We build small tethered and autonomous underwater vehicles that survey and sample the deep-sea floor. We need an electric propeller thruster for them, several to a vehicle, each controlled on its own.

1. Thrust: 64 N ahead and the same astern, held continuously in water, from 500 W at 48 V.
2. Main supply: 48 V within 15%, fused at 15 A in the vehicle. A second supply gives 12 V within 5%, 250 mA at most, and its return must carry no motor current.
3. Control: a command of -5 to +5 V, with speed returned as pulses. Loss of the command or of the 12 V must stop the drive.
4. Depth: 6,000 m, in salt water with sand, at 0 to 30 °C.
5. A propeller jammed by line or weed must do no damage to the thruster.
6. Size: at most 290 mm long, including the turn that the lead makes as it leaves the body. The blades must turn inside a 140 mm guard.
7. Mass: at most 1.4 kg, dry and without the lead.
8. Mounting: our lined saddle clamp has a 48 mm bore and is 40 mm wide. It has eight pointed locators in two rings 30 mm apart, four to a ring at quarter turns.
9. Lead: flexible, at least 0.4 m long. It ends in a socket for our eight-contact wet-mate plug, which is rated at 10 A a contact and held by a screwed sleeve.
10. Service: 500 running hours between overhauls. Worn running parts must be changeable without opening the electronics.
11. Volume: 350 a year. This is a premium product; reliability at depth counts for more than price, but tooling has to suit that volume.

The designer's answer:

**Sixty megapascals and a turning shaft**

Depth settles the layout. At 6,000 m the sea presses with about 60 MPa. A dry 48 mm barrel with a 2 mm wall would see 60 × 24 / 2 = 720 MPa, far beyond the 275 MPa or so at which titanium grade 2 yields, and a thick wall would use up the room for the motor and the mass. So I fill everything with insulating oil and let the sea squeeze it. The lead becomes the compensator: a soft polyurethane hose, 22 mm outside and 16 inside, with the wires loose in it. I expect some 0.23 litre of oil. It shrinks by about 4% under pressure and 2% in the cold, or 14 ml, and half a metre of hose holds about 100 ml. The walls then carry almost no pressure difference, but every part inside has to live in oil at 60 MPa. That is why the capacitors are ceramic.

A lip seal on the propeller shaft would be short and simple. Sand wears it, though, and one leak puts sea water on the boards. A magnetic coupling leaves only static seals, and it also answers the jam: it slips. I take the coupling and pay for it in gap.

**Torque through a closed wall**

I plan for 2,300 r/min. My blade estimate gives at most 110 N in still water at 1.5 N m, so I rate the drive at 1.6 N m and size the structure for 110 N. A 40 mm frameless motor with a 35 mm stack gives 0.43 N m. Direct drive would need 35 × 1.6 / 0.43 = 130 mm of stack, 95 mm more, which breaks the length limit even without a gear. One planetary stage is shorter: sun 15 teeth, planets 21, ring 57, module 0.5, ratio 4.8. The output is 0.43 × 4.8 = 2.06 N m, and a loss of one fifth leaves 1.65. Three planets share the load, so each tooth at the sun carries 0.43 / (3 × 0.00375) = 38 N. Sun and planets are hobbed and case-hardened; the ring is broached in 42CrMo4.

The coupling has ten NdFeB poles inside and ten in the hub. From magnet to magnet the gap is 2.7 mm. It holds a 0.33 sleeve, 0.25 of oil, the 0.8 titanium can, 0.35 of water, a 0.8 stainless liner and two thin bonds. More poles mean less flux for each stretch of yoke, which matters because the hub's steel yoke is only 1.55 mm thick. I estimate slip at 3 N m, twice the propeller's demand. The driver's 25 A limit allows 3.7 N m after the gear, so the magnets slip before the motor reaches that limit.

**A propeller that runs on sea water**

The propeller has its own bearings outside the can. Both could sit behind it on the spindle, but then blades and magnets would overhang. Instead, one phenolic bush sits at the root of the can and another in the tail cap, with the middle of the blades and the magnets between them. Dry running play is 0.25 mm on diameter.

Thrust goes through the flanges of two bushes in the cap, one for each direction, against ground 316 faces on the spindle. Each flange has about 124 mm² left between its grooves: 64 / 124 = 0.52 MPa at 1.9 m/s. Grooves 3 mm wide carry water and sand along the bores and across the flanges. End play is 0.4 mm, and a further 0.9 may wear away before the hub meets the collar.

The blades are full ovals, alike at both edges, so they work equally ahead and astern. Propeller, hub liner and running faces are 316; the cap is acetal.

**The barrel and its heat**

Housing, collar and elbow are titanium grade 2. Anodised aluminium would be lighter, but the saddle can scratch it, and bare aluminium next to titanium and stainless corrodes fast. Stainless would weigh 1.8 times as much. The housing wall is 2 mm under the saddle and thinned to 1.25 in two stretches where nothing grips. Eight shallow dimples take the saddle's locators without piercing the wall.

If the propeller takes 1.5 N m (361 W) and a fifth is lost on the way, the motor delivers 451 W, so motor and driver together must reach 90%. About 50 W of heat remains. The stator is bonded into an aluminium mount that fits the housing with 0.05 mm of oil all round. Over some 45 cm² of contact that film costs about 4 K and the titanium wall under 2 K. The lined saddle covers most of that stretch, though, so the heat must also spread along the barrel, and the winding's temperature has to be tested in the clamp.

The motor shaft runs on two 696 bearings and the carrier on two 6800, open to the oil. Holes through the mount and slots in the wear plate bring oil to the teeth, and three more holes lead it on to the can.

**Eight wires and no slack**

The driver sits inside, because the vehicle offers only direct current and a command. At 40.8 V, 500 W draws 12.3 A, so each pole uses two contacts at 6.1 A. Hall, control and power boards stand on posts ahead of the motor. The hose's wires end on a fourth board that floats in the nose. As the housing slides on, a guide pin finds this board and its plugs enter the power board, so no wire is coiled inside. The 12 V return is kept apart from the motor's ground: the supply crosses by an isolating converter, the speed by an optocoupler and the command through 100 kΩ to a difference amplifier.

A straight hose exit would add its tail and a bend to the length. A titanium elbow turns it within a 21 mm cube.

**Making and building 350 a year**

At this volume I avoid casting and moulding tools. Round parts are turned from bar, the propeller is milled from a turned disc, and flat parts are laser-cut. Motor, magnets, ball bearings, seals, hose, clamps and connector are bought.

The gear and its inner magnets go into the collar first, then the motor, then the boards. The nose is fitted out inside the housing, which slides over the drive and is keyed by three radial screws. Hose and connector follow, then oil under vacuum. The propeller goes on last, behind one M6 lock nut. At overhaul that nut gives access to the cap's bushes and both thrust faces with the oil still sealed in.

**Check against the brief**

- Thrust, 64 N each way: to be tested. The ideal power for 64 N through this disc is about 100 W, against 361 W at the propeller. Full speed at 40.8 V also needs a test.
- Supplies: main current met, 12.3 A under a 15 A fuse. The 12 V draw and the separation of its return are to be tested.
- Control and stop on lost signal: provided for, to be tested.
- 6,000 m: to be tested. Rotor drag is about 5 W in thin warm oil and will be several times that in cold oil under pressure. The fifth set aside for losses must cover it, which has to be worked out for the chosen oil.
- Jam: to be tested, as the slip torque is an estimate. The speed pulses come from the motor, so a slipping propeller still reports speed, and none of the driver's cut-offs catches it. The driver needs one that sees low current at speed and stops the motor to re-engage the magnets; it isn't in the model yet.
- Length: met, 261 mm of 290 from spindle end to hose clamp. Blades: met, 125 mm in a 140 mm guard.
- Mass: met, 1.2 kg of 1.4, dry without the lead. Hose and connector add about 0.17 kg and the oil about 0.2.
- Saddle: met, 48 mm barrel with dimple rings 30 mm apart.
- Lead: met, about 0.5 m where 0.4 is asked, with the eight-contact socket. It must be tied down clear of the blades.
- 500 hours: to be tested, with sand. Wet and warm, the acetal cap takes up half of the end play, and the small 316 parts on the titanium spindle need a look for crevice corrosion at each overhaul; if a soak in sea water starts any, they must change to alloy 625.
- Changing worn parts: met for the cap's bushes and the rear thrust collar. The bush on the can and the journal sleeve are bonded, and the sleeve traps the front thrust washer. All three can be reached from outside, but breaking those bonds without harm to the can and spindle is to be tested. Missed for the gear, its bushes and the ball bearings, which come out only with the boards; the electronics need a closed compartment of their own.
- 350 a year: no casting or moulding tools, but whether the ring's broach suits the volume has to be worked out. Price: not costed.

design.py (build123d, millimetres) builds the pieces and their assembly, and ends with product, the parts list, where each made piece names the folder of its shop programs. Its other words: bodies: what moves as one, the first standing still; joins: how the copies of a body hold; joints: a tree, each at 0 in the pose drawn; flexible: thin and springy; couples: gears, screws, belts and cables; cables: drawn only; order: each copy with the way it comes from, and how far; show: about six seconds of the product at work; stands: false if it is held, hung or bolted down; mounted: what a wall, door or bench holds; tube: a soft hose that may be pinched shut; carries: the load of its use; yearly: how many are made in a year; spec: the ratings, loads, sizes and flows of such a product; drives: what moves each axis. Part 1 of 2:

FILE: design.py
"""Deep-sea thruster: 48 V, 500 W, oil-filled, planetary gear, magnetic coupling, open propeller."""
import functools
import math

from build123d import *


# Round pieces are built about Z. Names that end in _AT are stations along the thruster's axis,
# from the rear edge of the housing toward the elbow; _TURN is an angle about that axis.
AXIS_HEIGHT = 63
HOUSING_TURN = 79
SLIP = 0.04  # off the shaft of a pilot or a glued seat
LEAD = 0.3  # lead-in chamfer
K5 = 0.005  # over size on a ball bearing's journal
PITCHES = {2: 0.4, 2.5: 0.45, 3: 0.5, 4: 0.7, 5: 0.8, 6: 1.0, 12: 1.0}

# Housing
BARREL_D, HOUSING_L = 48, 154
TAPER_AT, TAPER_ANGLE, TAPER_BLEND = 141, 20, 15
NOSE_D = BARREL_D - 2 * (HOUSING_L - TAPER_AT) * math.tan(math.radians(TAPER_ANGLE))
BORE_D, BORE_END_AT = 44, 125
RELIEF_D, RELIEF_RAMP, RELIEFS_AT = 45.5, 2, ((20, 46), (93, BORE_END_AT))  # the wall is thinned where no saddle grips
WIRE_ROOM_D, WIRE_ROOM_AT, NOSE_STEP_D, NOSE_STEP_AT, NOSE_ROOM_D, FRONT_WALL_AT = 43.5, 143, 42, 145.5, 39.5, 149
MOUTH_D, MOUTH_L, SEAL_WAY_D, SEAL_WAY_AT = 45, 1.4, 44.8, (2.4, 9.5)  # the O-rings pass the key holes untouched
DIMPLE_D, DIMPLE_RIM, DIMPLES_AT, DIMPLE_TURN = 3.2, 0.25, (53, 83), 30
KEY_SCREW_AT, KEY_SCREW_TURN, KEY_SCREW_L, KEY_HOLE_D, KEY_MOUTH_D, KEY_SEAT_R = 6, 40, 4, 5, 5.5, 21
ELBOW_OFFSET, PLUG_OFFSET, NECK_D, NECK_L = 7, 12.5, 20.5, 4
ELBOW_THREAD, ELBOW_PORT_D, PLUG_THREAD = 12, 12.1, 5  # M12 x 1 in a plain port, and M5
ELBOW_GLAND_D, ELBOW_GLAND_H, PLUG_GLAND_D, PLUG_GLAND_H = 16, 1.15, 7.5, 0.75

# Collar, can and spindle; the spindle's thread also takes the puller that draws the drive out of the housing
COLLAR_D, COLLAR_AT = 46, -12.5
SPIGOT_L, GROOVES_AT, GROOVE_D, GROOVE_W = 17, (9.5, 13), 41.7, 2  # for O-rings 41.5 x 1.5
PILOT_D, POCKET_D, POCKET_AT = 28, (43, 40), (-10.5, -1.5, 2.5)  # the oil pocket steps down under the spigot
POCKET_HOLE_D, POCKET_HOLE_R, KEY_SEAT_D = 5, 17.4, 5.2
POCKET_HOLE_TURNS = [turn for turn in range(0, 360, 20) if turn % 120 not in (0, KEY_SCREW_TURN)]
CAN_D, CAN_BORE, CAN_FLOOR_AT, CAN_END_AT = 29.3, 27.7, -37.3, -39.3
SPINDLE_D, SPINDLE_BOSS_D, SPINDLE_ROOT_R, SPINDLE_AT = 8, 16, 0.4, -40
SPINDLE_THREAD, SPINDLE_THREAD_L, SPINDLE_END_AT = 6, 11, -79.5  # M6

# Propeller
PROPELLER_D, BLADES, BLADE_PITCH, BLADE_AT, BLADE_TURN = 125, 3, 105, -22, 87
HUB_D, HUB_REAR_AT, HUB_FRONT_AT = 43, -38, -13.6
HUB_BORE, HUB_LIP_T, HUB_MOUTH_D, HUB_MOUTH_LEAD = 40.5, 1.2, 38, 0.5
# radius, chord, thickness; the first six rows are the root fillet
BLADE_ROWS = [(21.4, 31.4, 10.1), (21.6, 29.6, 8.3), (22.1, 27.8, 6.5), (22.9, 26.3, 5.0), (23.9, 25.4, 4.1), (25.1, 25.2, 3.7), (26.6, 26.2, 3.5),
              (28.6, 28.3, 3.3), (31.5, 31.2, 3.1), (35.5, 34.7, 2.8), (41, 38, 2.4), (48, 40.3, 1.9), (55, 40.5, 1.5),
              (59.5, 39.7, 1.4), (62, 37.6, 1.3), (63.5, 33, 1.2)]
LAND_AT, CAP_END_AT, CAP_TAPER_AT, CAP_END_D, CAP_BLEND = -41, -70, -50.5, 29.5, 12
CAP_AT = LAND_AT - 0.1  # the rim stands clear, so that the screws clamp the web

# Magnetic coupling, ten poles, north and south in turn; it slips at 3 N m, twice the propeller's torque
POLES, POLE_ARC, MAGNET_L, INNER_MAGNET_L, MAGNET_FRONT_AT = 10, 35.5, 16, 17, -20.5  # the arcs close the ring, so that each locates the next
MAGNET_AT, MAGNET_EDGE, MAGNET_PLAY = MAGNET_FRONT_AT - MAGNET_L, 0.4, 0.15  # the play takes the magnets' tolerance, and is filled with epoxy
LINER_BORE, LINER_D, LINER_PILOT_L = 30, 31.6, 1.4
INNER_MAGNET_D, OUTER_MAGNET_D, SLEEVE_D = (19, 26.4), (LINER_D + MAGNET_PLAY, 37.4), 27.2
SLEEVE_BORE, YOKE_D, HUB_LIP_AT = INNER_MAGNET_D[1] + MAGNET_PLAY, HUB_BORE + 0.04, MAGNET_FRONT_AT + HUB_LIP_T
WEB_T, WEB_HOLE_D, CAP_PILOT_D, CAP_SCREW_R, CAP_SCREW_L = 2, 20, 33, 12.5, 10
CAP_SCREW_GRIP = CAP_SCREW_L - WEB_T
CORE_POCKET_D, CORE_SEAT_AT = 15.5, -23
CORE_SHOULDER_D, CORE_SHOULDER_T, CORE_SHOULDER_AT = 21, 1, MAGNET_AT + INNER_MAGNET_L  # low, for steel across the magnets' ends would short their poles

# Water-lubricated bearings
# The propeller runs on the hub bush ahead of its blades and magnets, and on the rear wet bush behind them; each wet bush takes the thrust one way,
# 0.5 MPa at 1.9 m/s, and may wear by 0.9 before the hub meets the collar. Wet and warm, the cap takes up half of the end play.
# The pressure across the blades drives water from the gap at the collar past the can and through the grooves of all three bushes.
# The running play is that of the loose, dry bushes: their press fit, swelling, the cold and the sea's pressure each take a share of it.
JOURNAL_D, JOURNAL_L, JOURNAL_WAIST_D, RUNNING_PLAY, END_PLAY = 11, 9, 10, 0.25, 0.4
JOURNAL_TIP_D, JOURNAL_TAPER_L, JOURNAL_LIP_L = 8, 2.5, 3.5  # the taper leads the bushes on; the lip lets the sleeve go on one way only
BUSH_D, BUSH_L, BUSH_FLANGE_D, BUSH_FLANGE_T, BUSH_GRIP, BUSH_MOUTH = 15, 11, 19, 2, 0.1, 1
FLUSH_W, FLUSH_DEPTH, FLUSH_GROOVES = 3, 1.2, 3
FLUSH_R = JOURNAL_D / 2 + FLUSH_DEPTH - FLUSH_W / 2
HUB_BUSH_L, HUB_BUSH_D, HUB_BUSH_GROOVES = 5.5, HUB_MOUTH_D - RUNNING_PLAY, 6
CAP_RECESS_D, CAP_RECESS_AT = 21, CAP_END_AT + 3.5
WASHER_T, WASHER_EDGE, WASHER_MOUTH = 2, 0.1, 0.5
THRUST_COLLAR_T, THRUST_COLLAR_BORE = 2.5, 6.2
JOURNAL_FRONT_AT = SPINDLE_AT - WASHER_T
JOURNAL_REAR_AT = CAP_RECESS_AT - BUSH_FLANGE_T - END_PLAY / 2
WEB_AT = JOURNAL_FRONT_AT - END_PLAY / 2 - BUSH_FLANGE_T
NUT_AT, SPINDLE_STEP_AT = JOURNAL_REAR_AT - THRUST_COLLAR_T, JOURNAL_REAR_AT + JOURNAL_LIP_L + 0.5

# Planetary stage, 4.8 : 1
MODULE, SUN_TEETH, PLANET_TEETH, PLANETS, SHIFT, BACKLASH = 0.5, 15, 21, 3, 0.15, 0.04
RING_TEETH = SUN_TEETH + 2 * PLANET_TEETH
RATIO = 1 + RING_TEETH / SUN_TEETH
PLANET_R = MODULE * (SUN_TEETH + PLANET_TEETH) / 2
GEAR_D, RING_BORE, RING_W, PLANET_W, SUN_W, PLATE_T, PLATE_HOLE_D = 40, 27.6, 6.5, 5.5, 6.5, 0.5, 10
RING_D, PLATE_D = GEAR_D - 0.1, GEAR_D - 0.6
PIN_D, PIN_L, PIN_PLAY, PLANET_BORE, PLANET_BUSH_L, PLANET_BOSS_D = 3, 12, 0.03, 5, 7, 7
PLANET_BOSS_L, PLANET_PLAY = PLANET_BUSH_L - PLANET_W, 0.4
SUN_BORE, SUN_PRESS, PRESS = 4, 0.015, 0.02
BOLT_R, BOLT_HOLE_D, BOLT_L = 17, 2.7, 18
DOWEL_R, DOWEL_D, DOWEL_L, DOWEL_TURNS = 17.3, 2.5, 10, (90, 210)
# the first dowel places the ring gear; the second only clocks it, in a slot that points at the first
DOWEL_SLOT_TRAVEL, DOWEL_SLOT_TURN = 0.6, sum(DOWEL_TURNS) / 2 + 90
# oil reaches the teeth through slots in the wear plate, and the can through three holes between the bolts
PLATE_SLOT_L, PLATE_SLOT_W, PLATE_SLOT_R, GEAR_HOLES = 6, 2.8, 13.3, 6
CASE_FLANGE_T, CASE_PILOT_AT, CASE_NOSE_D, CASE_END_AT, CASE_RECESS_D = 6, 5, 22, -13, 25.6
RING_AT = SPIGOT_L + CASE_FLANGE_T
OUTPUT_BEARING, OUTPUT_BEARINGS_AT = (10, 19, 5), (-11.5, 8)  # 6800, open to the oil
OUTPUT_SHOULDER_D, OUTPUT_SHOULDER_AT, OUTPUT_LIP_D = 12.5, OUTPUT_BEARINGS_AT[1] + OUTPUT_BEARING[2], 17
SPACER_BORE, SPACER_L = OUTPUT_BEARING[0] + 0.1, OUTPUT_BEARINGS_AT[1] - OUTPUT_BEARINGS_AT[0] - OUTPUT_BEARING[2]
# the rear bearing locates the carrier, between lip and circlip; the front one floats in the case
CLIP_D, CLIP_W, CLIP_WALL, CLIP_AT = 20, 1.1, 1.9, OUTPUT_BEARINGS_AT[0] + OUTPUT_BEARING[2]  # groove of DIN 472, 19 x 1
CARRIER_D, CARRIER_T, CARRIER_FACE_AT = 24, 5, RING_AT + RING_W - PLANET_BUSH_L - PLANET_PLAY
PLANET_BUSH_AT = CARRIER_FACE_AT + PLANET_PLAY / 2
CARRIER_AT, CARRIER_BORE, CARRIER_BORE_AT = CARRIER_FACE_AT - CARRIER_T, 7, -8
CARRIER_HOLE_D, CARRIER_HOLE_R = 4.5, 8.6  # between the planets, for the oil
STUB_D, STUB_END_AT, STUB_SCREW, STUB_SCREW_GRIP = 8, CORE_SEAT_AT + 0.5, 4, 6.5
KEY_W, KEY_L, KEY_DEPTH, KEYWAY_R, KEY_AT = 2, 8, 1.2, STUB_D / 2 + 1, -17.5  # DIN 6885 A, 2 x 2 x 8

# Motor
MOUNT_D, MOUNT_AT, MOUNT_END_AT = BORE_D - 0.1, SPIGOT_L + 0.2, 95
WAIST_D, WAISTS_AT = 42, ((23.5, 45), (79, 89))
MOUNT_WALL_AT, MOUNT_WALL_T, WINDING_ROOM_D = RING_AT + RING_W + PLATE_T, 6.5, 39
MOTOR_BEARING, MOTOR_LIP_D = (6, 15, 5), 13  # 696, open to the oil
STATOR_D, STATOR_BORE, STACK_AT, STACK_L, WINDING_D, WINDING_L = 40, 21, 44.5, 35, (24, 37), 7
ROTOR_D, ROTOR_BORE, SHAFT_COLLAR_D, SHAFT_COLLAR_L = 20, 8, 10, 1.5
# Commutation is timed by the parts: a screw in the mount keys the stator's notch, and rotor and sensor magnet sit on flats that face one way
STATOR_KEY_AT, STATOR_KEY_L, STATOR_NOTCH_W, STATOR_NOTCH_DEPTH, ROTOR_FLAT, SENSOR_FLAT = 75, 3, 2.6, 1.3, 3.4, 2
SHIELD_AT, SHIELD_RIM_T, SHIELD_HOLE_D, WAVE_H = 89, 1.5, 12, 0.7
MOTOR_BEARINGS_AT = (MOUNT_WALL_AT + MOUNT_WALL_T - MOTOR_BEARING[2], SHIELD_AT)
SHIELD_FRONT_AT = MOUNT_END_AT + SHIELD_RIM_T
MOUNT_SCREWS_AT, MOUNT_SCREW_TURN, MOUNT_SCREW_R, MOUNT_HOLE_D, MOUNT_SCREW_HEAD = (20.3, 92), 30, 21.8, 2.2, 4.5
WINDOW_R, WINDOW_D, WINDOW_SPREAD, HEAD_WINDOW_D, LEAD_WINDOW_R, OIL_HOLE_R, OIL_HOLE_D = 13.2, 8, 21, 4.8, 14, 12, 5
SENSOR_MAGNET, SENSOR_AT = (5, 14, 3), 99

# Boards
BOARD_D, BOARD_T, POST_R, POST_HOLE_D, POST_L = 42, 1.6, 17.3, 2.7, 8
POST_THREAD_L, POST_DEPTH = 6, 5.5
NOTCH_R, NOTCH_W, LEAD_R, LEAD_TURNS = 17.5, 4, 18, (60, 180, 300)
TERMINAL_R, TERMINAL_HOLE_D = 13, 1.75  # the stator's leads are soldered into the Hall board, which carries the phase plugs
THERMISTOR_TURNS, THERMISTOR_HOLE_D = (LEAD_TURNS[0] - 20, LEAD_TURNS[0] + 20), 0.6  # its leads share a phase lead's bush
BOARDS_AT = [SHIELD_FRONT_AT + POST_L + k * (POST_L + BOARD_T) for k in range(3)]  # Hall, control, power
BULLET_D, BULLET_SHELL_D, BULLET_L, BULLET_PIN_L, BULLET_TAIL_L = 2, 2.5, 8, 7, 2.2
POWER_FACE_AT = BOARDS_AT[2] + BOARD_T
HALL_LINK, HALL_ROWS, STACK_ROWS, LINK_PITCH, HALL_R = (-1, -12), 3, 8, 1.27, 5.5
STACK_TURN = 240  # of the three boards on the motor, so that their supply sockets lie clear of the elbow

# Nose
# The hose's wires end on the inlet board, which floats on nylon supports in the housing. As the housing slides on,
# the guide pin finds this board, and then its supply and signal plugs enter the power board's sockets.
NOSE_PLATE_D, NOSE_PLATE_T, NOSE_PLATE_PLAY, ELBOW_NUT = NOSE_ROOM_D - 0.2, 3, 0.15, (17, 4)
FILLER_WAY_D, FILLER_WAY_TURNS = 9, (120, 180, 240)
NOSE_PLATE_AT = FRONT_WALL_AT - NOSE_PLATE_T
SUPPORT_R, SUPPORT_TURNS, SUPPORT_L, SUPPORT_D, SUPPORT_THREAD, SUPPORT_STUD_L, SUPPORT_HOLE_D = 16.5, (75, 155, 210, 290), 13, 5, 3, 2.4, 3.2
INLET_AT = NOSE_PLATE_AT - SUPPORT_L - BOARD_T
GUIDE_TURN, GUIDE_D, GUIDE_L, GUIDE_TIP_L, GUIDE_HOLE_D = 240, 3, 16, 3, 3.2
SUPPLY_RADII, SUPPLY_SOCKET_AT = (11.4, 6.4), INLET_AT - BULLET_L - 1  # plus, minus
SIGNAL_R, SIGNAL_TURN, SIGNAL_PITCH, SIGNAL_SOCKET_H = 8.9, 240, 2, 4.5
WIRE_RINGS = ((2.8, 1.6), (5.6, 0.85))  # radius about the elbow's spigot and hole, for the supply wires and the signal wires

# Elbow, hose and connector; the insulating oil that fills housing and hose is not drawn
CUBE, CUBE_EDGE, NECK_AT = 21, 1.5, HOUSING_L + NECK_L
CUBE_AT = NECK_AT + CUBE / 2
# a flat on the spigot clocks the elbow in the nose plate, so that the hose always leaves clear of the filler
ELBOW_SPIGOT_L, ELBOW_THREAD_L, ELBOW_FLAT, ELBOW_FLAT_L, ELBOW_BORE = 17, 6.5, 5.2, 8.5, 8.5
NIPPLE_BORE, NIPPLE_BORE_AT = 13, -5.5
GROMMET_BORE, GROMMET_GRIP = 7, 21.2  # it lines the spigot and covers the edge where the bores meet
HOSE_D, HOSE_BORE = 22, 16
HOSE_STOP_D, HOSE_STOP_L, NIPPLE_L, BARB_D, BARB_L = 17.6, 2, 22, 16.8, 4
CLAMP_W, CLAMP_BORE, CLAMP_D, CLAMP_HEAD_W, CLAMP_HEAD_H, CLAMP_GAPS, CLAMP_TURN = 9, 21.2, 26.5, 25, 24.5, (2, 11), 55
# the hose lies loose; on the vehicle it is tied down clear of the blades
# its centre line between the two straight ends: station, sideways, height over the axis
HOSE_WAY = [(162, 57, 3), (148, 88, -5), (124, 122, -17), (92, 148, -28), (54, 153, -32), (21, 130, -33),
            (2, 90, -33), (-3, 45, -35), (2, -1, -38), (15, -32, -42), (36, -57, -46)]
SOCKET_MOUTH, SOCKET_HEADING, SOCKET_RISE = (132, -116, -23), -29.5, 19
LOCK_D, LOCK_L, LOCK_BORE, FLUTES, FLUTE_L, FLUTE_W = 25, 52, 20.5, 12, 19, 2.6
SOCKET_D, SOCKET_RECESS, CONTACT_R, CONTACT_HOLE_D = 18, 7, 6, 3.2
CONTACTS = [(CONTACT_R * math.cos(math.radians(a)), CONTACT_R * math.sin(math.radians(a))) for a in range(-115, 162, 46)] + [(-1.7, -0.7)]
TAIL_L, TAIL_BORE, CUP_ROOM_D, CONTACT_D, CONTACT_L = 20, 13, 15.4, 2, 24


def polar(radius, degrees):
    return radius * math.cos(math.radians(degrees)), radius * math.sin(math.radians(degrees))


def thirds(first=0):
    return [first + 120 * k for k in range(3)]


def half_section(*corners):
    """The outline of a turned piece from corners (diameter, z); a third number is a chamfer there, or if negative a radius."""
    with BuildSketch() as outline:
        with BuildLine():
            Polyline(*[(c[0] / 2, c[1]) for c in corners], close=True)
        make_face()
        for d, z, size in (c for c in corners if len(c) == 3):
            corner = outline.vertices().sort_by_distance((d / 2, z, 0))[0]
            chamfer(corner, size) if size > 0 else fillet(corner, -size)
    return Plane.XZ * outline.sketch


def ring_section(bore, outside, length, edge=0):
    corners = [(bore, 0), (outside, 0), (outside, length), (bore, length)]
    return half_section(*[(*c, edge) if edge else c for c in corners])


def radial(radius, turn, z):
    """A place on a round face, its Z pointing outward."""
    return Location(Plane((*polar(radius, turn), z), x_dir=(0, 0, 1), z_dir=(*polar(1, turn), 0)))


def blind(thread, grip):
    """Depths of full thread and of the drill's shoulder for a screw that enters by grip."""
    threaded = grip + 1.5 * PITCHES[thread] + 0.1
    return round(threaded, 1), round(threaded + 1.5 * PITCHES[thread] + 0.2, 1)


def tapped_hole(thread, grip, point=0.18):
    """A blind tapped hole down from z = 0: the thread at its major diameter, then the tap drill with its point."""
    threaded, drilled = blind(thread, grip)
    core = thread - PITCHES[thread]
    with BuildPart() as hole:
        revolve(half_section((0, 0.5), (thread, 0.5), (thread, -threaded), (core, -threaded), (core, -drilled), (0, -drilled - point * core)), Axis.Z)
    return hole.part


def gear_flank(teeth, shift, thinning, root_r, tip_r):
    """(radius, half angle in degrees) up one flank of a 20 degree involute tooth."""
    pressure = math.radians(20)
    base_r = MODULE * teeth / 2 * math.cos(pressure)
    involute = lambda a: math.tan(a) - a
    half = (MODULE * (math.pi / 2 + 2 * shift * math.tan(pressure)) - thinning) / (MODULE * teeth) + involute(pressure)
    start = max(root_r, base_r)
    radii = [start + (tip_r - start) * k / 2 for k in range(3)]
    return [(r, math.degrees(half - involute(math.acos(base_r / max(r, base_r))))) for r in [root_r] * (root_r < base_r) + radii]


def gear_outline(teeth, flank):
    """Involute teeth all round, the first on +X."""
    with BuildSketch() as outline:
        with BuildLine():
            for k in range(teeth):
                middle = 360 * k / teeth
                for side in (-1, 1):
                    points = [polar(r, middle + side * a) for r, a in flank]
                    ThreePointArc(*points[-3:])
                    if len(points) > 3:
                        Line(*points[:2])
                (root_r, root_a), (tip_r, tip_a) = flank[0], flank[-1]
                ThreePointArc(*[polar(tip_r, middle + s * tip_a) for s in (-1, 0, 1)])
                ThreePointArc(*[polar(root_r, middle + a) for a in (root_a, 180 / teeth, 360 / teeth - root_a)])
        make_face()
    return outline.sketch


def tip_diameter(teeth, shift):
    return MODULE * (teeth + 2 + 2 * shift)


def spur_outline(teeth, shift):
    tip_r = tip_diameter(teeth, shift) / 2
    root_r = tip_r - 2.25 * MODULE
    with BuildSketch() as outline:
        add(gear_outline(teeth, gear_flank(teeth, shift, BACKLASH, root_r, tip_r)))
        fillet(outline.vertices().filter_by(lambda v: math.hypot(v.X, v.Y) < root_r + 0.01), 0.4 * MODULE)
    return outline.sketch


RING_FLANK = gear_flank(RING_TEETH, -SHIFT, -BACKLASH, RING_BORE / 2, MODULE * (RING_TEETH / 2 + 1.25 - SHIFT))


def make_housing():
    (a, b), (c, d), (e, f) = *RELIEFS_AT, SEAL_WAY_AT
    dimple = revolve(half_section((0, 1), (DIMPLE_D, 1), (DIMPLE_D, -DIMPLE_RIM), (0, -DIMPLE_RIM - 0.3 * DIMPLE_D)), Axis.Z)
    with BuildPart() as housing:
        revolve(half_section(
            (MOUTH_D, 0), (BARREL_D, 0, -0.6), (BARREL_D, TAPER_AT, -TAPER_BLEND), (NOSE_D, HOUSING_L, -0.6), (0, HOUSING_L),
            (0, FRONT_WALL_AT), (NOSE_ROOM_D, FRONT_WALL_AT), (NOSE_ROOM_D, NOSE_STEP_AT), (NOSE_STEP_D, NOSE_STEP_AT),
            (NOSE_STEP_D, WIRE_ROOM_AT), (WIRE_ROOM_D, WIRE_ROOM_AT), (WIRE_ROOM_D, d), (RELIEF_D, d - 2 * RELIEF_RAMP),
            (RELIEF_D, c + RELIEF_RAMP), (BORE_D, c), (BORE_D, b), (RELIEF_D, b - RELIEF_RAMP), (RELIEF_D, a + RELIEF_RAMP), (BORE_D, a),
            (BORE_D, f), (SEAL_WAY_D, f - 1), (SEAL_WAY_D, e + 1), (BORE_D, e), (BORE_D, MOUTH_L)), Axis.Z)
        # the elbow's plain port on its neck and the oil filler, each with a gland for its O-ring
        with Locations((ELBOW_OFFSET, 0, NECK_AT)):
            Cylinder(NECK_D / 2, NECK_L, align=(Align.CENTER, Align.CENTER, Align.MAX))
            CounterBoreHole(ELBOW_PORT_D / 2, ELBOW_GLAND_D / 2, ELBOW_GLAND_H, 14)
        with Locations((-PLUG_OFFSET, 0, HOUSING_L)):
            CounterBoreHole(PLUG_THREAD / 2, PLUG_GLAND_D / 2, PLUG_GLAND_H, 10)
        # the heads of the collar's screws stand in these holes as keys
        with Locations(*[radial(BARREL_D / 2, turn, KEY_SCREW_AT) for turn in thirds(KEY_SCREW_TURN)]):
            CounterSinkHole(KEY_HOLE_D / 2, KEY_MOUTH_D / 2, 4, 90)
        # dimples that locate the vehicle's saddle clamp
        with Locations(*[radial(BARREL_D / 2, DIMPLE_TURN + 90 * k, z) for z in DIMPLES_AT for k in range(4)]):
            add(dimple, mode=Mode.SUBTRACT)
    return housing.part


BOLT_GRIP = BOLT_L - (MOUNT_WALL_AT - SPIGOT_L)


def make_collar():
    spigot, (wide, narrow), (rear, step, front) = BORE_D - SLIP, POCKET_D, POCKET_AT
    grooves = [c for z in GROOVES_AT for c in ((spigot, z), (GROOVE_D, z), (GROOVE_D, z + GROOVE_W), (spigot, z + GROOVE_W))]
    with BuildPart() as collar:
        revolve(half_section(
            (0, SPINDLE_END_AT), (SPINDLE_THREAD, SPINDLE_END_AT, 0.7), (SPINDLE_THREAD, SPINDLE_STEP_AT),
            (SPINDLE_D - SLIP, SPINDLE_STEP_AT, 0.6), (SPINDLE_D - SLIP, SPINDLE_AT, -SPINDLE_ROOT_R), (SPINDLE_BOSS_D, SPINDLE_AT), (SPINDLE_BOSS_D, CAN_END_AT),
            (CAN_D, CAN_END_AT, 0.6), (CAN_D, COLLAR_AT), (COLLAR_D, COLLAR_AT, 0.4), (COLLAR_D, 0), (spigot, 0), *grooves,
            (spigot, SPIGOT_L, 0.5), (PILOT_D, SPIGOT_L, LEAD), (PILOT_D, front), (narrow, front), (narrow, step), (wide, step), (wide, rear),
            (CAN_BORE, rear), (CAN_BORE, CAN_FLOOR_AT), (0, CAN_FLOOR_AT)), Axis.Z)
        with Locations(*[radial(KEY_SEAT_R, turn, KEY_SCREW_AT) for turn in thirds(KEY_SCREW_TURN)]):
            Cylinder(KEY_SEAT_D / 2, 3, align=(Align.CENTER, Align.CENTER, Align.MIN), mode=Mode.SUBTRACT)
            add(tapped_hole(2.5, KEY_SCREW_L), mode=Mode.SUBTRACT)
        with Locations((0, 0, SPIGOT_L)):
            with PolarLocations(BOLT_R, 3):
                add(tapped_hole(2.5, BOLT_GRIP), mode=Mode.SUBTRACT)
            with Locations(*[polar(POCKET_HOLE_R, turn) for turn in POCKET_HOLE_TURNS]):  # lightening holes; three of them lead oil to the can
                Hole(POCKET_HOLE_D / 2, SPIGOT_L)
    return collar.part


def blade_point(a, radius, chord, thickness):
    """A point of a full oval, alike at both edges, that lies along the left-hand helix on the cylinder of this radius."""
    slope = -math.atan(BLADE_PITCH / (2 * math.pi * radius))
    along, across = chord / 2 * math.cos(a), thickness / 2 * math.sin(a) * (1 + 0.35 * math.cos(a) ** 2)
    arc = along * math.cos(slope) - across * math.sin(slope)
    return Vector(*polar(radius, math.degrees(arc / radius)), BLADE_AT + along * math.sin(slope) + across * math.cos(slope))


def blade_section(side, *sizes, count=16):
    """The face (side 0) or the back (side 1) of one section."""
    point = lambda step: blade_point(math.pi * (side + step / count), *sizes)
    steps, tangents = list(range(count + 1)), [(point(k + 0.01) - point(k - 0.01)) / 0.02 for k in (0, count)]
    return Wire([Edge.make_spline([point(k) for k in steps], tangents, parameters=steps, scale=False)])


def blade():
    """Face and back are lofted through the sections and closed by a point at each end; root and tip are trimmed later."""
    faces, run_of_sizes = [], Edge.make_spline([Vector(radius, chord / 2, thickness / 2) for radius, chord, thickness in BLADE_ROWS])
    for side in (0, 1):
        sections = [blade_section(side, row.X, 2 * row.Y, 2 * row.Z) for row in (run_of_sizes @ (k / 40) for k in range(41))]
        for run in ([Vertex(HUB_D / 4, 0, BLADE_AT), sections[0]], sections, [sections[-1], Vertex(PROPELLER_D, 0, BLADE_AT)]):
            faces += Shell.make_loft(run).faces()
    return Solid(Shell(faces)).fix()


# from the rear: the seat of the magnet yoke, the lip, and the mouth that runs on the hub bush
HUB_INSIDE = [(HUB_BORE + 2 * LEAD, HUB_REAR_AT), (HUB_BORE, HUB_REAR_AT + LEAD), (HUB_BORE, MAGNET_FRONT_AT), (LINER_D + SLIP + 2 * LEAD, MAGNET_FRONT_AT),
              (LINER_D + SLIP, MAGNET_FRONT_AT + LEAD), (LINER_D + SLIP, HUB_LIP_AT), (HUB_MOUTH_D, HUB_LIP_AT), (HUB_MOUTH_D, HUB_FRONT_AT - HUB_MOUTH_LEAD),
              (HUB_MOUTH_D + 2 * HUB_MOUTH_LEAD, HUB_FRONT_AT)]


def make_propeller():
    with BuildPart() as one_blade:
        add(blade())
        Cylinder(PROPELLER_D / 2, 100, rotation=(0, 0, 180), mode=Mode.INTERSECT)
    with BuildPart() as propeller:
        with Locations((0, 0, HUB_REAR_AT)):
            Cylinder(HUB_D / 2, -HUB_REAR_AT, rotation=(0, 0, 60), align=(Align.CENTER, Align.CENTER, Align.MIN))
        with PolarLocations(0, BLADES):
            add(one_blade.part)
        split(bisect_by=Plane.XY.offset(HUB_FRONT_AT), keep=Keep.BOTTOM)
        revolve(half_section((0, HUB_REAR_AT), *HUB_INSIDE, (0, HUB_FRONT_AT)), Axis.Z, mode=Mode.SUBTRACT)
    return propeller.part


def make_hub_liner():
    """Its flange is welded to the rear of the hub, and its tube to the hub's lip."""
    pilot, floor = HUB_BORE - SLIP, WEB_AT + WEB_T
    with BuildPart() as liner:
        revolve(half_section(
            (WEB_HOLE_D, WEB_AT), (CAP_PILOT_D - SLIP, WEB_AT, LEAD), (CAP_PILOT_D - SLIP, LAND_AT), (HUB_D, LAND_AT, LEAD), (HUB_D, HUB_REAR_AT, 0.2),
            (pilot, HUB_REAR_AT), (pilot, HUB_REAR_AT + LINER_PILOT_L, LEAD), (LINER_D, HUB_REAR_AT + LINER_PILOT_L), (LINER_D, HUB_LIP_AT),
            (LINER_BORE, HUB_LIP_AT), (LINER_BORE, floor), (WEB_HOLE_D, floor)), Axis.Z)
        with Locations((0, 0, floor)), PolarLocations(CAP_SCREW_R, 3):
            Hole(BOLT_HOLE_D / 2, WEB_T)
    return liner.part


def make_magnet_yoke():
    """Knurled outside."""
    with BuildPart() as yoke:
        revolve(ring_section(OUTER_MAGNET_D[1] + SLIP, YOKE_D, MAGNET_L, LEAD), Axis.Z)
    return yoke.part


def make_magnet(diameters, length):
    with BuildPart() as magnet:
        revolve(ring_section(*diameters, length, MAGNET_EDGE), Axis.Z, POLE_ARC)
    return magnet.part


def make_tail_cap():
    with BuildPart() as cap:
        revolve(half_section(
            (BUSH_D, CAP_RECESS_AT, LEAD), (CAP_RECESS_D, CAP_RECESS_AT), (CAP_RECESS_D, CAP_END_AT), (CAP_END_D, CAP_END_AT, -0.6),
            (HUB_D, CAP_TAPER_AT, -CAP_BLEND), (HUB_D, CAP_AT, LEAD), (CAP_PILOT_D, CAP_AT), (CAP_PILOT_D, WEB_AT), (BUSH_D, WEB_AT, LEAD)), Axis.Z)
        with Locations((0, 0, WEB_AT)), PolarLocations(CAP_SCREW_R, 3):
            add(tapped_hole(2.5, CAP_SCREW_GRIP), mode=Mode.SUBTRACT)
    return cap.part


def make_wet_bush():
    seat = BUSH_D + BUSH_GRIP
    with BuildPart() as bush:
        revolve(half_section((JOURNAL_D, 0, 0.5), (seat, 0, LEAD), (seat, BUSH_L - BUSH_FLANGE_T), (BUSH_FLANGE_D, BUSH_L - BUSH_FLANGE_T),
                             (BUSH_FLANGE_D, BUSH_L), (JOURNAL_D, BUSH_L, BUSH_MOUTH)), Axis.Z)
        # grooves that let water and sand through: along the bore, and on across the thrust face
        with PolarLocations(FLUSH_R, FLUSH_GROOVES):
            Hole(FLUSH_W / 2)
            with Locations((0, 0, BUSH_L)):
                Box(BUSH_FLANGE_D / 2, FLUSH_W, FLUSH_DEPTH, align=(Align.MIN, Align.CENTER, Align.MAX), mode=Mode.SUBTRACT)
    return bush.part


def make_hub_bush():
    """It stands still on the root of the can."""
    with BuildPart() as bush:
        revolve(ring_section(CAN_D + SLIP, HUB_BUSH_D, HUB_BUSH_L, LEAD), Axis.Z)
        with PolarLocations(HUB_BUSH_D / 2, HUB_BUSH_GROOVES):
            Hole(FLUSH_W / 2)
    return bush.part


def make_journal_sleeve():
    """z = 0 at the rear; only the rear wet bush runs on it, the front one is clear of the waist."""
    journal, length, waist = JOURNAL_D - RUNNING_PLAY, JOURNAL_FRONT_AT - JOURNAL_REAR_AT, JOURNAL_TAPER_L + JOURNAL_L
    with BuildPart() as sleeve:
        revolve(half_section(
            (THRUST_COLLAR_BORE, 0), (JOURNAL_TIP_D, 0), (journal, JOURNAL_TAPER_L), (journal, waist), (JOURNAL_WAIST_D, waist + 1), (JOURNAL_WAIST_D, length),
            (SPINDLE_D, length, 0.2), (SPINDLE_D, JOURNAL_LIP_L), (THRUST_COLLAR_BORE, JOURNAL_LIP_L)), Axis.Z)
    return sleeve.part


def make_thrust_washer():
    with BuildPart() as washer:
        revolve(half_section((SPINDLE_D, 0), (BUSH_FLANGE_D, 0, WASHER_EDGE), (BUSH_FLANGE_D, WASHER_T, WASHER_EDGE), (SPINDLE_D, WASHER_T, WASHER_MOUTH)), Axis.Z)
    return washer.part


def make_thrust_collar():
    """Alike on both faces."""
    with BuildPart() as collar:
        revolve(half_section((THRUST_COLLAR_BORE, 0), (BUSH_FLANGE_D, 0, WASHER_EDGE), (BUSH_FLANGE_D, THRUST_COLLAR_T, WASHER_EDGE),
                             (THRUST_COLLAR_BORE, THRUST_COLLAR_T)), Axis.Z)
    return collar.part


def make_magnet_core():
    seat, front = INNER_MAGNET_D[0] - SLIP, CORE_SHOULDER_AT + CORE_SHOULDER_T
    with BuildPart() as core:
        revolve(half_section(
            (CORE_POCKET_D, MAGNET_AT), (seat, MAGNET_AT, LEAD), (seat, CORE_SHOULDER_AT), (CORE_SHOULDER_D, CORE_SHOULDER_AT), (CORE_SHOULDER_D, front), (OUTPUT_SHOULDER_D, front),
            (OUTPUT_SHOULDER_D, OUTPUT_BEARINGS_AT[0]), (STUB_D, OUTPUT_BEARINGS_AT[0], LEAD), (STUB_D, CORE_SEAT_AT), (CORE_POCKET_D, CORE_SEAT_AT)), Axis.Z)
        with Locations((0, 0, CORE_SEAT_AT)):
            Box(KEYWAY_R, KEY_W, 20, align=(Align.MIN, Align.CENTER, Align.MIN), mode=Mode.SUBTRACT)
    return core.part


def make_magnet_sleeve():
    with BuildPart() as sleeve:
        revolve(half_section((SLEEVE_BORE, 0), (SLEEVE_D, 0), (SLEEVE_D, INNER_MAGNET_L), (SLEEVE_BORE, INNER_MAGNET_L, 0.15)), Axis.Z)
    return sleeve.part


def make_planet_carrier():
    journal, stub, step = OUTPUT_BEARING[0] + K5, STUB_D - 0.02, OUTPUT_BEARINGS_AT[0] + 0.3
    with BuildPart() as carrier:
        revolve(half_section(
            (0, STUB_END_AT), (stub, STUB_END_AT, LEAD), (stub, step), (journal, step, LEAD), (journal, OUTPUT_SHOULDER_AT), (OUTPUT_SHOULDER_D, OUTPUT_SHOULDER_AT),
            (OUTPUT_SHOULDER_D, CARRIER_AT), (CARRIER_D, CARRIER_AT), (CARRIER_D, CARRIER_FACE_AT, LEAD), (CARRIER_BORE, CARRIER_FACE_AT),
            (CARRIER_BORE, CARRIER_BORE_AT), (0, CARRIER_BORE_AT - 0.18 * CARRIER_BORE)), Axis.Z)
        with Locations((0, 0, CARRIER_FACE_AT)):
            with PolarLocations(PLANET_R, PLANETS):
                Hole((PIN_D - PRESS) / 2, CARRIER_T)
            with PolarLocations(CARRIER_HOLE_R, PLANETS, 180 / PLANETS):
                Hole(CARRIER_HOLE_D / 2, CARRIER_T)
        with Locations(Location((0, 0, STUB_END_AT), (180, 0, 0))):
            add(tapped_hole(STUB_SCREW, STUB_SCREW_GRIP), mode=Mode.SUBTRACT)
        with BuildSketch(Plane(radial(STUB_D / 2 - KEY_DEPTH, 0, KEY_AT))):
            SlotOverall(KEY_L, KEY_W)
        extrude(amount=KEY_W, mode=Mode.SUBTRACT)
    return carrier.part


def make_bearing_spacer():
    with BuildPart() as spacer:
        revolve(ring_section(SPACER_BORE, OUTPUT_SHOULDER_D, SPACER_L, 0.2), Axis.Z)
    return spacer.part


MOUNT_SCREW_GRIP = 5 - (MOUNT_SCREW_R - GEAR_D / 2)


def make_gear_case():
    seat, pilot, recess = OUTPUT_BEARING[1], PILOT_D - SLIP, CARRIER_AT - 0.7
    with BuildPart() as case:
        revolve(half_section(
            (OUTPUT_LIP_D, CASE_END_AT), (CASE_NOSE_D, CASE_END_AT, 0.5), (CASE_NOSE_D, CASE_PILOT_AT), (pilot, CASE_PILOT_AT, 0.5), (pilot, SPIGOT_L),
            (GEAR_D - SLIP, SPIGOT_L), (GEAR_D - SLIP, RING_AT, LEAD), (CASE_RECESS_D, RING_AT, LEAD), (CASE_RECESS_D, recess), (seat, recess, LEAD),
            (seat, CLIP_AT + CLIP_W), (CLIP_D, CLIP_AT + CLIP_W), (CLIP_D, CLIP_AT), (seat, CLIP_AT), (seat, OUTPUT_BEARINGS_AT[0]),
            (OUTPUT_LIP_D, OUTPUT_BEARINGS_AT[0])), Axis.Z)
        with Locations((0, 0, RING_AT)):
            with PolarLocations(BOLT_R, GEAR_HOLES):
                Hole(BOLT_HOLE_D / 2, CASE_FLANGE_T)
            with Locations(*[polar(DOWEL_R, turn) for turn in DOWEL_TURNS]):
                Hole((DOWEL_D - PRESS) / 2, CASE_FLANGE_T)
        with Locations(*[radial(GEAR_D / 2, turn, MOUNT_SCREWS_AT[0]) for turn in thirds(MOUNT_SCREW_TURN)]):
            add(tapped_hole(2, MOUNT_SCREW_GRIP, 0.3), mode=Mode.SUBTRACT)
    return case.part


def make_ring_gear():
    with BuildPart() as ring:
        revolve(half_section((0, 0), (RING_D, 0, LEAD), (RING_D, RING_W, LEAD), (0, RING_W)), Axis.Z)
        extrude(gear_outline(RING_TEETH, RING_FLANK), RING_W, dir=(0, 0, 1), mode=Mode.SUBTRACT)
        with PolarLocations(BOLT_R, GEAR_HOLES):
            Hole(BOLT_HOLE_D / 2)
        with Locations(polar(DOWEL_R, DOWEL_TURNS[0])):
            Hole((DOWEL_D + PRESS) / 2)
        with BuildSketch(), Locations(polar(DOWEL_R, DOWEL_TURNS[1])):
            SlotCenterToCenter(DOWEL_SLOT_TRAVEL, DOWEL_D + PRESS, rotation=DOWEL_SLOT_TURN)
        extrude(amount=RING_W, mode=Mode.SUBTRACT)
    return ring.part


def make_planet():
    with BuildPart() as planet:
        extrude(spur_outline(PLANET_TEETH, -SHIFT), PLANET_W, dir=(0, 0, 1))
        Cylinder(PLANET_BOSS_D / 2, PLANET_BOSS_L, align=(Align.CENTER, Align.CENTER, Align.MAX))
        Hole(PLANET_BORE / 2)
    return planet.part


def make_planet_bush():
    """It floats in the oil between pin and planet."""
    with BuildPart() as bush:
        revolve(half_section((PIN_D + PIN_PLAY, 0), (PLANET_BORE - PIN_PLAY, 0, 0.2), (PLANET_BORE - PIN_PLAY, PLANET_BUSH_L, 0.2), (PIN_D + PIN_PLAY, PLANET_BUSH_L)), Axis.Z)
    return bush.part


def make_sun():
    with BuildPart() as sun:
        extrude(spur_outline(SUN_TEETH, SHIFT), SUN_W, dir=(0, 0, 1))
        Hole(SUN_BORE / 2)
    return sun.part


WINDOW_TURNS = [turn + side * WINDOW_SPREAD for turn in LEAD_TURNS for side in (-1, 1)]


def make_wear_plate():
    with BuildPart() as plate:
        with BuildSketch():
            Circle(PLATE_D / 2)
            Circle(PLATE_HOLE_D / 2, mode=Mode.SUBTRACT)
            with PolarLocations(BOLT_R, GEAR_HOLES):
                Circle(BOLT_HOLE_D / 2, mode=Mode.SUBTRACT)
            for turn in WINDOW_TURNS:
                with Locations(polar(PLATE_SLOT_R, turn)):
                    SlotOverall(PLATE_SLOT_L, PLATE_SLOT_W, rotation=turn + 90, mode=Mode.SUBTRACT)
        extrude(amount=PLATE_T)
    return plate.part


def make_motor_mount():
    wall_front = MOUNT_WALL_AT + MOUNT_WALL_T
    waists = [c for a, b in WAISTS_AT for c in ((MOUNT_D, a), (WAIST_D, a + 2), (WAIST_D, b - 2), (MOUNT_D, b))]
    with BuildPart() as mount:
        revolve(half_section(
            (GEAR_D, MOUNT_AT, LEAD), (MOUNT_D, MOUNT_AT, LEAD), *waists, (MOUNT_D, MOUNT_END_AT, LEAD), (STATOR_D, MOUNT_END_AT, LEAD), (STATOR_D, STACK_AT),
            (WINDING_ROOM_D, STACK_AT), (WINDING_ROOM_D, wall_front), (MOTOR_BEARING[1], wall_front, LEAD), (MOTOR_BEARING[1], MOTOR_BEARINGS_AT[0]),
            (MOTOR_LIP_D, MOTOR_BEARINGS_AT[0]), (MOTOR_LIP_D, MOUNT_WALL_AT), (GEAR_D, MOUNT_WALL_AT)), Axis.Z)
        with Locations((0, 0, wall_front)):
            with PolarLocations(BOLT_R, 3):  # room for the heads of the gear bolts
                Hole(HEAD_WINDOW_D / 2, MOUNT_WALL_T)
            with Locations(*[polar(WINDOW_R, turn) for turn in WINDOW_TURNS]):  # oil ways to the teeth
                Hole(WINDOW_D / 2, MOUNT_WALL_T)
            with PolarLocations(BOLT_R, 3, 360 / GEAR_HOLES):  # oil ways to the can
                Hole(BOLT_HOLE_D / 2, MOUNT_WALL_T)
        with Locations(radial(MOUNT_D / 2, 0, STATOR_KEY_AT)):
            Hole(2.5 / 2, STATOR_KEY_L)
        with Locations(*[radial(MOUNT_SCREW_R, turn, z) for turn in thirds(MOUNT_SCREW_TURN) for z in MOUNT_SCREWS_AT]):
            CounterSinkHole(MOUNT_HOLE_D / 2, MOUNT_SCREW_HEAD / 2, 3, 90)
    return mount.part


def make_end_shield():
    pocket, pocket_end = MOTOR_BEARING[1] + 0.02, SHIELD_AT + MOTOR_BEARING[2] + WAVE_H
    with BuildPart() as shield:
        revolve(half_section(
            (pocket, SHIELD_AT, LEAD), (STATOR_D - SLIP, SHIELD_AT, LEAD), (STATOR_D - SLIP, MOUNT_END_AT), (MOUNT_D, MOUNT_END_AT),
            (MOUNT_D, SHIELD_FRONT_AT, 0.5), (SHIELD_HOLE_D, SHIELD_FRONT_AT), (SHIELD_HOLE_D, pocket_end), (pocket, pocket_end)), Axis.Z)
        with Locations((0, 0, SHIELD_FRONT_AT)):
            with PolarLocations(LEAD_WINDOW_R, 3, LEAD_TURNS[0]):  # ways for the phase leads
                Hole(WINDOW_D / 2)
            with PolarLocations(OIL_HOLE_R, 3):
                Hole(OIL_HOLE_D / 2)
            with PolarLocations(POST_R, 3):
                Hole(2.5 / 2)
        with Locations(*[radial(STATOR_D / 2, turn, MOUNT_SCREWS_AT[1]) for turn in thirds(MOUNT_SCREW_TURN)]):
            add(tapped_hole(2, MOUNT_SCREW_GRIP, 0.3), mode=Mode.SUBTRACT)
    return shield.part


SUN_AT = RING_AT + 0.5


def make_motor_shaft():
    journal, stub, seat, tip = MOTOR_BEARING[0] + K5, SUN_BORE + SUN_PRESS, ROTOR_BORE - SLIP, SENSOR_MAGNET[0] - SLIP
    rear, collar = MOTOR_BEARINGS_AT[0] + MOTOR_BEARING[2], STACK_AT - SHAFT_COLLAR_L
    with BuildPart() as shaft:
        revolve(half_section(
            (0, SUN_AT), (stub, SUN_AT, LEAD), (stub, SUN_AT + SUN_W), (journal, SUN_AT + SUN_W, LEAD), (journal, rear), (seat, rear), (seat, collar),
            (SHAFT_COLLAR_D, collar), (SHAFT_COLLAR_D, STACK_AT), (seat, STACK_AT), (seat, SHIELD_AT, 0.2), (journal, SHIELD_AT), (journal, SENSOR_AT, 0.2),
            (tip, SENSOR_AT), (tip, SENSOR_AT + SENSOR_MAGNET[2], LEAD), (0, SENSOR_AT + SENSOR_MAGNET[2])), Axis.Z)
        for flat, start in ((ROTOR_FLAT, STACK_AT), (SENSOR_FLAT, SENSOR_AT)):
            with Locations((flat, 0, start)):
                Box(ROTOR_BORE, ROTOR_BORE, 60, align=(Align.MIN, Align.CENTER, Align.MIN), mode=Mode.SUBTRACT)
    return shaft.part


def make_stator():
    inner, outer = WINDING_D
    with BuildPart() as stator:
        revolve(half_section(
            (inner, -WINDING_L, -2.5), (outer, -WINDING_L, -2.5), (outer, 0), (STATOR_D - SLIP, 0), (STATOR_D - SLIP, STACK_L), (outer, STACK_L),
            (outer, STACK_L + WINDING_L, -2.5), (inner, STACK_L + WINDING_L, -2.5), (inner, STACK_L), (STATOR_BORE, STACK_L), (STATOR_BORE, 0), (inner, 0)), Axis.Z)
        with Locations((STATOR_D / 2, 0, 0)):
            Box(2 * STATOR_NOTCH_DEPTH, STATOR_NOTCH_W, STACK_L, align=(Align.CENTER, Align.CENTER, Align.MIN), mode=Mode.SUBTRACT)
    return stator.part


def d_hole(diameter, flat, turn=0):
    with BuildSketch() as outline:
        Circle(diameter / 2)
        with Locations(polar(flat + diameter / 2, turn)):
            Rectangle(diameter, diameter, rotation=turn, mode=Mode.SUBTRACT)
    return outline.sketch


def make_keyed_magnet(bore, outside, length, flat):
    """A ring with a north pole over the flat in its bore."""
    with BuildPart() as magnet:
        revolve(half_section((0, 0), (outside, 0, LEAD), (outside, length, LEAD), (0, length)), Axis.Z)
        extrude(d_hole(bore, flat + SLIP / 2), length, mode=Mode.SUBTRACT)
    return magnet.part


def make_ring(bore, outside, length, edge=0):
    with BuildPart() as ring:
        revolve(ring_section(bore, outside, length, edge), Axis.Z)
    return ring.part


def make_snap_bush(hole, bore, grip):
    """A grommet with two barbed fingers on X; z = 0 under its flange."""
    body, barb, finger, slit = hole - 0.06, -grip - 0.1, 3, 0.6
    end = barb - 1.5
    with BuildPart() as bush:
        revolve(half_section((bore, end), (body, end), (hole + 0.7, barb), (bore, barb)), Axis.Z)
        Box(2 * hole, finger, 4 * grip, mode=Mode.INTERSECT)
        revolve(half_section((bore, end), (body, end), (body, 0), (hole + 1.5, 0), (hole + 1.5, 0.8), (bore, 0.8, 0.5)), Axis.Z)
        with Locations((0, 0, end)), GridLocations(0, finger + slit, 1, 2):
            Box(2 * hole, slit, 7.5, align=(Align.CENTER, Align.CENTER, Align.MIN), mode=Mode.SUBTRACT)
    return bush.part


def board_outline():
    with BuildSketch() as outline:
        Circle(BOARD_D / 2)
        with PolarLocations(POST_R, 3):
            Circle(POST_HOLE_D / 2, mode=Mode.SUBTRACT)
    return outline.sketch


WIRE_TURNS = (225, 135, 315, 45), (180, 270, 0, 90)
WIRE_PLACES = [tuple(Vector(ELBOW_OFFSET, 0) + polar(radius, turn))[:2] for (radius, _), turns in zip(WIRE_RINGS, WIRE_TURNS) for turn in turns]

def make_hall_board():
    with BuildPart() as board:
        extrude(board_outline(), BOARD_T)
        with PolarLocations(LEAD_R, 3, LEAD_TURNS[0]):
            Hole(BULLET_SHELL_D / 2)
        with PolarLocations(TERMINAL_R, 3, LEAD_TURNS[0]):
            Hole(TERMINAL_HOLE_D / 2)
        with Locations(*[polar(TERMINAL_R, turn) for turn in THERMISTOR_TURNS]):
            Hole(THERMISTOR_HOLE_D / 2)
    return board.part


def make_control_board():
    with BuildPart() as board:
        with BuildSketch():
            add(board_outline())
            with PolarLocations(NOTCH_R + 5, 3, LEAD_TURNS[0]):  # ways for the phase plugs
                SlotCenterToCenter(10, NOTCH_W, mode=Mode.SUBTRACT)
        extrude(amount=BOARD_T)
    return board.part


def make_power_board():
    with BuildPart() as board:
        extrude(board_outline(), BOARD_T)
        with Locations(*[(radius, 0) for radius in SUPPLY_RADII], *[polar(LEAD_R, turn) for turn in LEAD_TURNS]):
            Hole(BULLET_SHELL_D / 2)
    return board.part


def make_inlet_board():
    with BuildPart() as board:
        Cylinder(BOARD_D / 2, BOARD_T, align=(Align.CENTER, Align.CENTER, Align.MIN))
        with Locations(*[polar(SUPPORT_R, turn) for turn in SUPPORT_TURNS]):
            Hole(SUPPORT_HOLE_D / 2)
        with Locations(polar(POST_R, STACK_TURN + GUIDE_TURN)):
            Hole(GUIDE_HOLE_D / 2)
        with Locations(*[polar(radius, STACK_TURN) for radius in SUPPLY_RADII]):
            Hole(BULLET_SHELL_D / 2)
        for (_, hole), places in zip(WIRE_RINGS, (WIRE_PLACES[:4], WIRE_PLACES[4:])):
            with Locations(*places):
                Hole(hole / 2)
    return board.part


FLAT_TURN = 90 - HOUSING_TURN


def make_nose_plate():
    """The elbow's spigot and its own rim hold it against turning; its supports stand unevenly, so that the board fits at one angle only."""
    with BuildPart() as plate:
        with BuildSketch():
            Circle(NOSE_PLATE_D / 2)
            with Locations((ELBOW_OFFSET, 0)):
                add(d_hole(ELBOW_THREAD + NOSE_PLATE_PLAY, ELBOW_FLAT + NOSE_PLATE_PLAY / 2, FLAT_TURN), mode=Mode.SUBTRACT)
            with Locations(*[polar(PLUG_OFFSET, turn) for turn in FILLER_WAY_TURNS]):  # ways for the oil, the middle one under the filler
                Circle(FILLER_WAY_D / 2, mode=Mode.SUBTRACT)
            with Locations(*[polar(SUPPORT_R, turn) for turn in SUPPORT_TURNS]):
                Circle(SUPPORT_THREAD / 2, mode=Mode.SUBTRACT)
        extrude(amount=NOSE_PLATE_T)
    return plate.part


def nipple_corners(start, length):
    """A hose tail with two barbs, from its stop outward."""
    end = start + length
    return [(HOSE_BORE, start), (HOSE_BORE, end - 2 * BARB_L), (BARB_D, end - 2 * BARB_L + 0.4), (HOSE_BORE, end - BARB_L - 0.4),
            (BARB_D, end - BARB_L), (HOSE_BORE - 1, end)]


HOSE_START, SPIGOT_END = CUBE / 2 + HOSE_STOP_L, CUBE / 2 + ELBOW_SPIGOT_L


def make_elbow():
    """The cube's centre is the origin; the threaded spigot points to -X, the nipple to +Z."""
    face = CUBE / 2
    with BuildPart() as elbow:
        Box(CUBE, CUBE, CUBE)
        fillet(elbow.edges(), CUBE_EDGE)
        spigot = half_section((0, face), (ELBOW_THREAD, face), (ELBOW_THREAD, SPIGOT_END, 0.7), (0, SPIGOT_END))
        revolve(spigot.rotate(Axis.Y, -90), Axis.X)
        with Locations((-SPIGOT_END, -ELBOW_FLAT, 0)):
            Box(ELBOW_FLAT_L, ELBOW_THREAD, ELBOW_THREAD, align=(Align.MIN, Align.MAX, Align.CENTER), mode=Mode.SUBTRACT)
        revolve(half_section((0, face), (HOSE_STOP_D, face), (HOSE_STOP_D, HOSE_START), *nipple_corners(HOSE_START, NIPPLE_L - HOSE_STOP_L),
                             (0, face + NIPPLE_L)), Axis.Z)
        way = half_section((0, NIPPLE_BORE_AT - 0.18 * NIPPLE_BORE), (NIPPLE_BORE, NIPPLE_BORE_AT), (NIPPLE_BORE, 40), (0, 40))
        revolve(way, Axis.Z, mode=Mode.SUBTRACT)
        revolve(half_section((0, 0), (ELBOW_BORE, 0), (ELBOW_BORE, 40), (0, 40)).rotate(Axis.Y, -90), Axis.X, mode=Mode.SUBTRACT)
    return elbow.part


ELBOW_CENTRE = Vector(CUBE_AT, *polar(ELBOW_OFFSET, HOUSING_TURN))
SOCKET_AXIS = Vector(*polar(math.cos(math.radians(SOCKET_RISE)), SOCKET_HEADING), math.sin(math.radians(SOCKET_RISE)))
HOSE_END = Vector(SOCKET_MOUTH) - SOCKET_AXIS * (LOCK_L + 0.5)


@functools.cache
def hose_line():
    start = ELBOW_CENTRE + (0, HOSE_START, 0)
    first, last = start + (0, NIPPLE_L - HOSE_STOP_L, 0), HOSE_END - SOCKET_AXIS * TAIL_L
    with BuildLine() as line:
        Line(start, first)
        Spline(first, *HOSE_WAY, last, tangents=((0, 1, 0), SOCKET_AXIS))
        Line(last, HOSE_END)
    return Wire(line.edges())


def make_hose():
    with BuildPart() as hose:
        with BuildSketch(Plane(hose_line() @ 0, z_dir=(0, 1, 0))):
            Circle(HOSE_D / 2)
            Circle(HOSE_BORE / 2, mode=Mode.SUBTRACT)
        sweep(path=hose_line())
    return hose.part


def make_hose_clamp():
    """A nylon ratchet clamp, closed: the band, and on +Y the head with its two toothed jaws."""
    half, top = CLAMP_HEAD_W / 2, CLAMP_HEAD_H
    teeth = [(-7 + k * 0.7, top - 5.2 - 0.012 * (k - 10) ** 2 + 0.6 * (k % 2)) for k in range(21)]
    with BuildPart() as clamp:
        with BuildSketch() as outline:
            Circle(CLAMP_D / 2)
            with BuildLine():
                ThreePointArc((-half + 1.5, 6), (-half, 14), (-half + 2, top - 2.5))
                ThreePointArc((-half + 2, top - 2.5), (0, top), (half - 2, top - 2.5))
                ThreePointArc((half - 2, top - 2.5), (half, 14), (half - 1.5, 6))
                Line((half - 1.5, 6), (-half + 1.5, 6))
            make_face()
            fillet(outline.vertices().filter_by(lambda v: v.Y > top - 3), 1.5)
            fillet(outline.vertices().filter_by(lambda v: 1 < v.Y < 10), 8)
            Circle(CLAMP_BORE / 2, mode=Mode.SUBTRACT)
        extrude(amount=CLAMP_W)
        with BuildSketch():  # the line between the jaws, the seam at the outer jaw's end, and the room left at the tongue's tip
            with Locations((-8.4, top - 3.9)):
                Rectangle(6.5, 0.5, rotation=118)
            Polygon(*teeth, *[(x, y - 0.3) for x, y in teeth[::-1]], align=None)
            with Locations((8, top - 8.5)):
                SlotOverall(5, 1.3, rotation=95)
            with Locations((-8, top - 10)):
                SlotOverall(3, 1.3, rotation=90)
        extrude(amount=CLAMP_W, mode=Mode.SUBTRACT)
    return clamp.part


def make_locking_sleeve():
    """z = 0 at the mouth."""
    with BuildPart() as sleeve:
        revolve(half_section((LOCK_BORE, 0, 0.6), (LOCK_D, 0, -0.6), (LOCK_D, -LOCK_L, -0.6), (HOSE_BORE + 0.2, -LOCK_L), (HOSE_BORE + 0.2, 3 - LOCK_L),
                             (LOCK_BORE, 3 - LOCK_L)), Axis.Z)
        with Locations((0, 0, -LOCK_L)), PolarLocations(LOCK_D / 2, FLUTES, 15):
            Box(1.6, FLUTE_W, FLUTE_L, align=(Align.CENTER, Align.CENTER, Align.MIN), mode=Mode.SUBTRACT)
    return sleeve.part


SOCKET_BACK = 14 - LOCK_L
CUPS_AT = SOCKET_BACK - 3


def make_socket_body():
    with BuildPart() as body:
        revolve(half_section((0, -SOCKET_RECESS), (SOCKET_D, -SOCKET_RECESS, -0.6), (SOCKET_D, SOCKET_BACK), (0, SOCKET_BACK)), Axis.Z)
        with Locations(*[(x, y, -SOCKET_RECESS) for x, y in CONTACTS]):
            CounterBoreHole(CONTACT_D / 2, CONTACT_HOLE_D / 2, 14)
    return body.part


def make_socket_tail():
    with BuildPart() as tail:
        corners = [(d, -z) for d, z in nipple_corners(LOCK_L - 3, TAIL_L + 3.5)]
        revolve(half_section((CUP_ROOM_D, SOCKET_BACK), (SOCKET_D, SOCKET_BACK), (SOCKET_D, 3 - LOCK_L), *corners, (TAIL_BORE, corners[-1][1]),
                             (TAIL_BORE, 3 - LOCK_L), (CUP_ROOM_D, 5 - LOCK_L)), Axis.Z)
    return tail.part


def make_cap_screw(thread, length, head_d, head_h, key):
    with BuildPart() as screw:
        revolve(half_section((0, -length), (thread, -length, 0.1 * thread), (thread, 0), (head_d, 0), (head_d, head_h, 0.08 * thread), (0, head_h)), Axis.Z)
        with BuildSketch(Plane.XY.offset(head_h)):
            RegularPolygon(key / 2, 6, major_radius=False)
        extrude(amount=-0.55 * head_h, mode=Mode.SUBTRACT)
    return screw.part


def make_sunk_screw(thread, length, key):
    with BuildPart() as screw:
        revolve(half_section((0, -length), (thread, -length, 0.1 * thread), (thread, -0.62 * thread), (2.24 * thread, 0), (0, 0)), Axis.Z)
        with BuildSketch():
            RegularPolygon(key / 2, 6, major_radius=False)
        extrude(amount=-0.44 * thread, mode=Mode.SUBTRACT)
    return screw.part


def make_button_screw(thread, length, head_d, head_h, key):
    with BuildPart() as screw:
        revolve(half_section((0, -length), (thread, -length, 0.1 * thread), (thread, 0), (head_d, 0), (head_d, 0.4 * head_h, -0.5 * head_h), (0.8 * thread, head_h), (0, head_h)), Axis.Z)
        with BuildSketch(Plane.XY.offset(head_h)):
            RegularPolygon(key / 2, 6, major_radius=False)
        extrude(amount=-0.7 * head_h, mode=Mode.SUBTRACT)
    return screw.part


def make_set_screw(thread, length, key):
    with BuildPart() as screw:
        revolve(half_section((0, -length), (thread, -length, 0.12 * thread), (thread, 0), (0, 0)), Axis.Z)
        with BuildSketch():
            RegularPolygon(key / 2, 6, major_radius=False)
        extrude(amount=-0.4 * length, mode=Mode.SUBTRACT)
    return screw.part
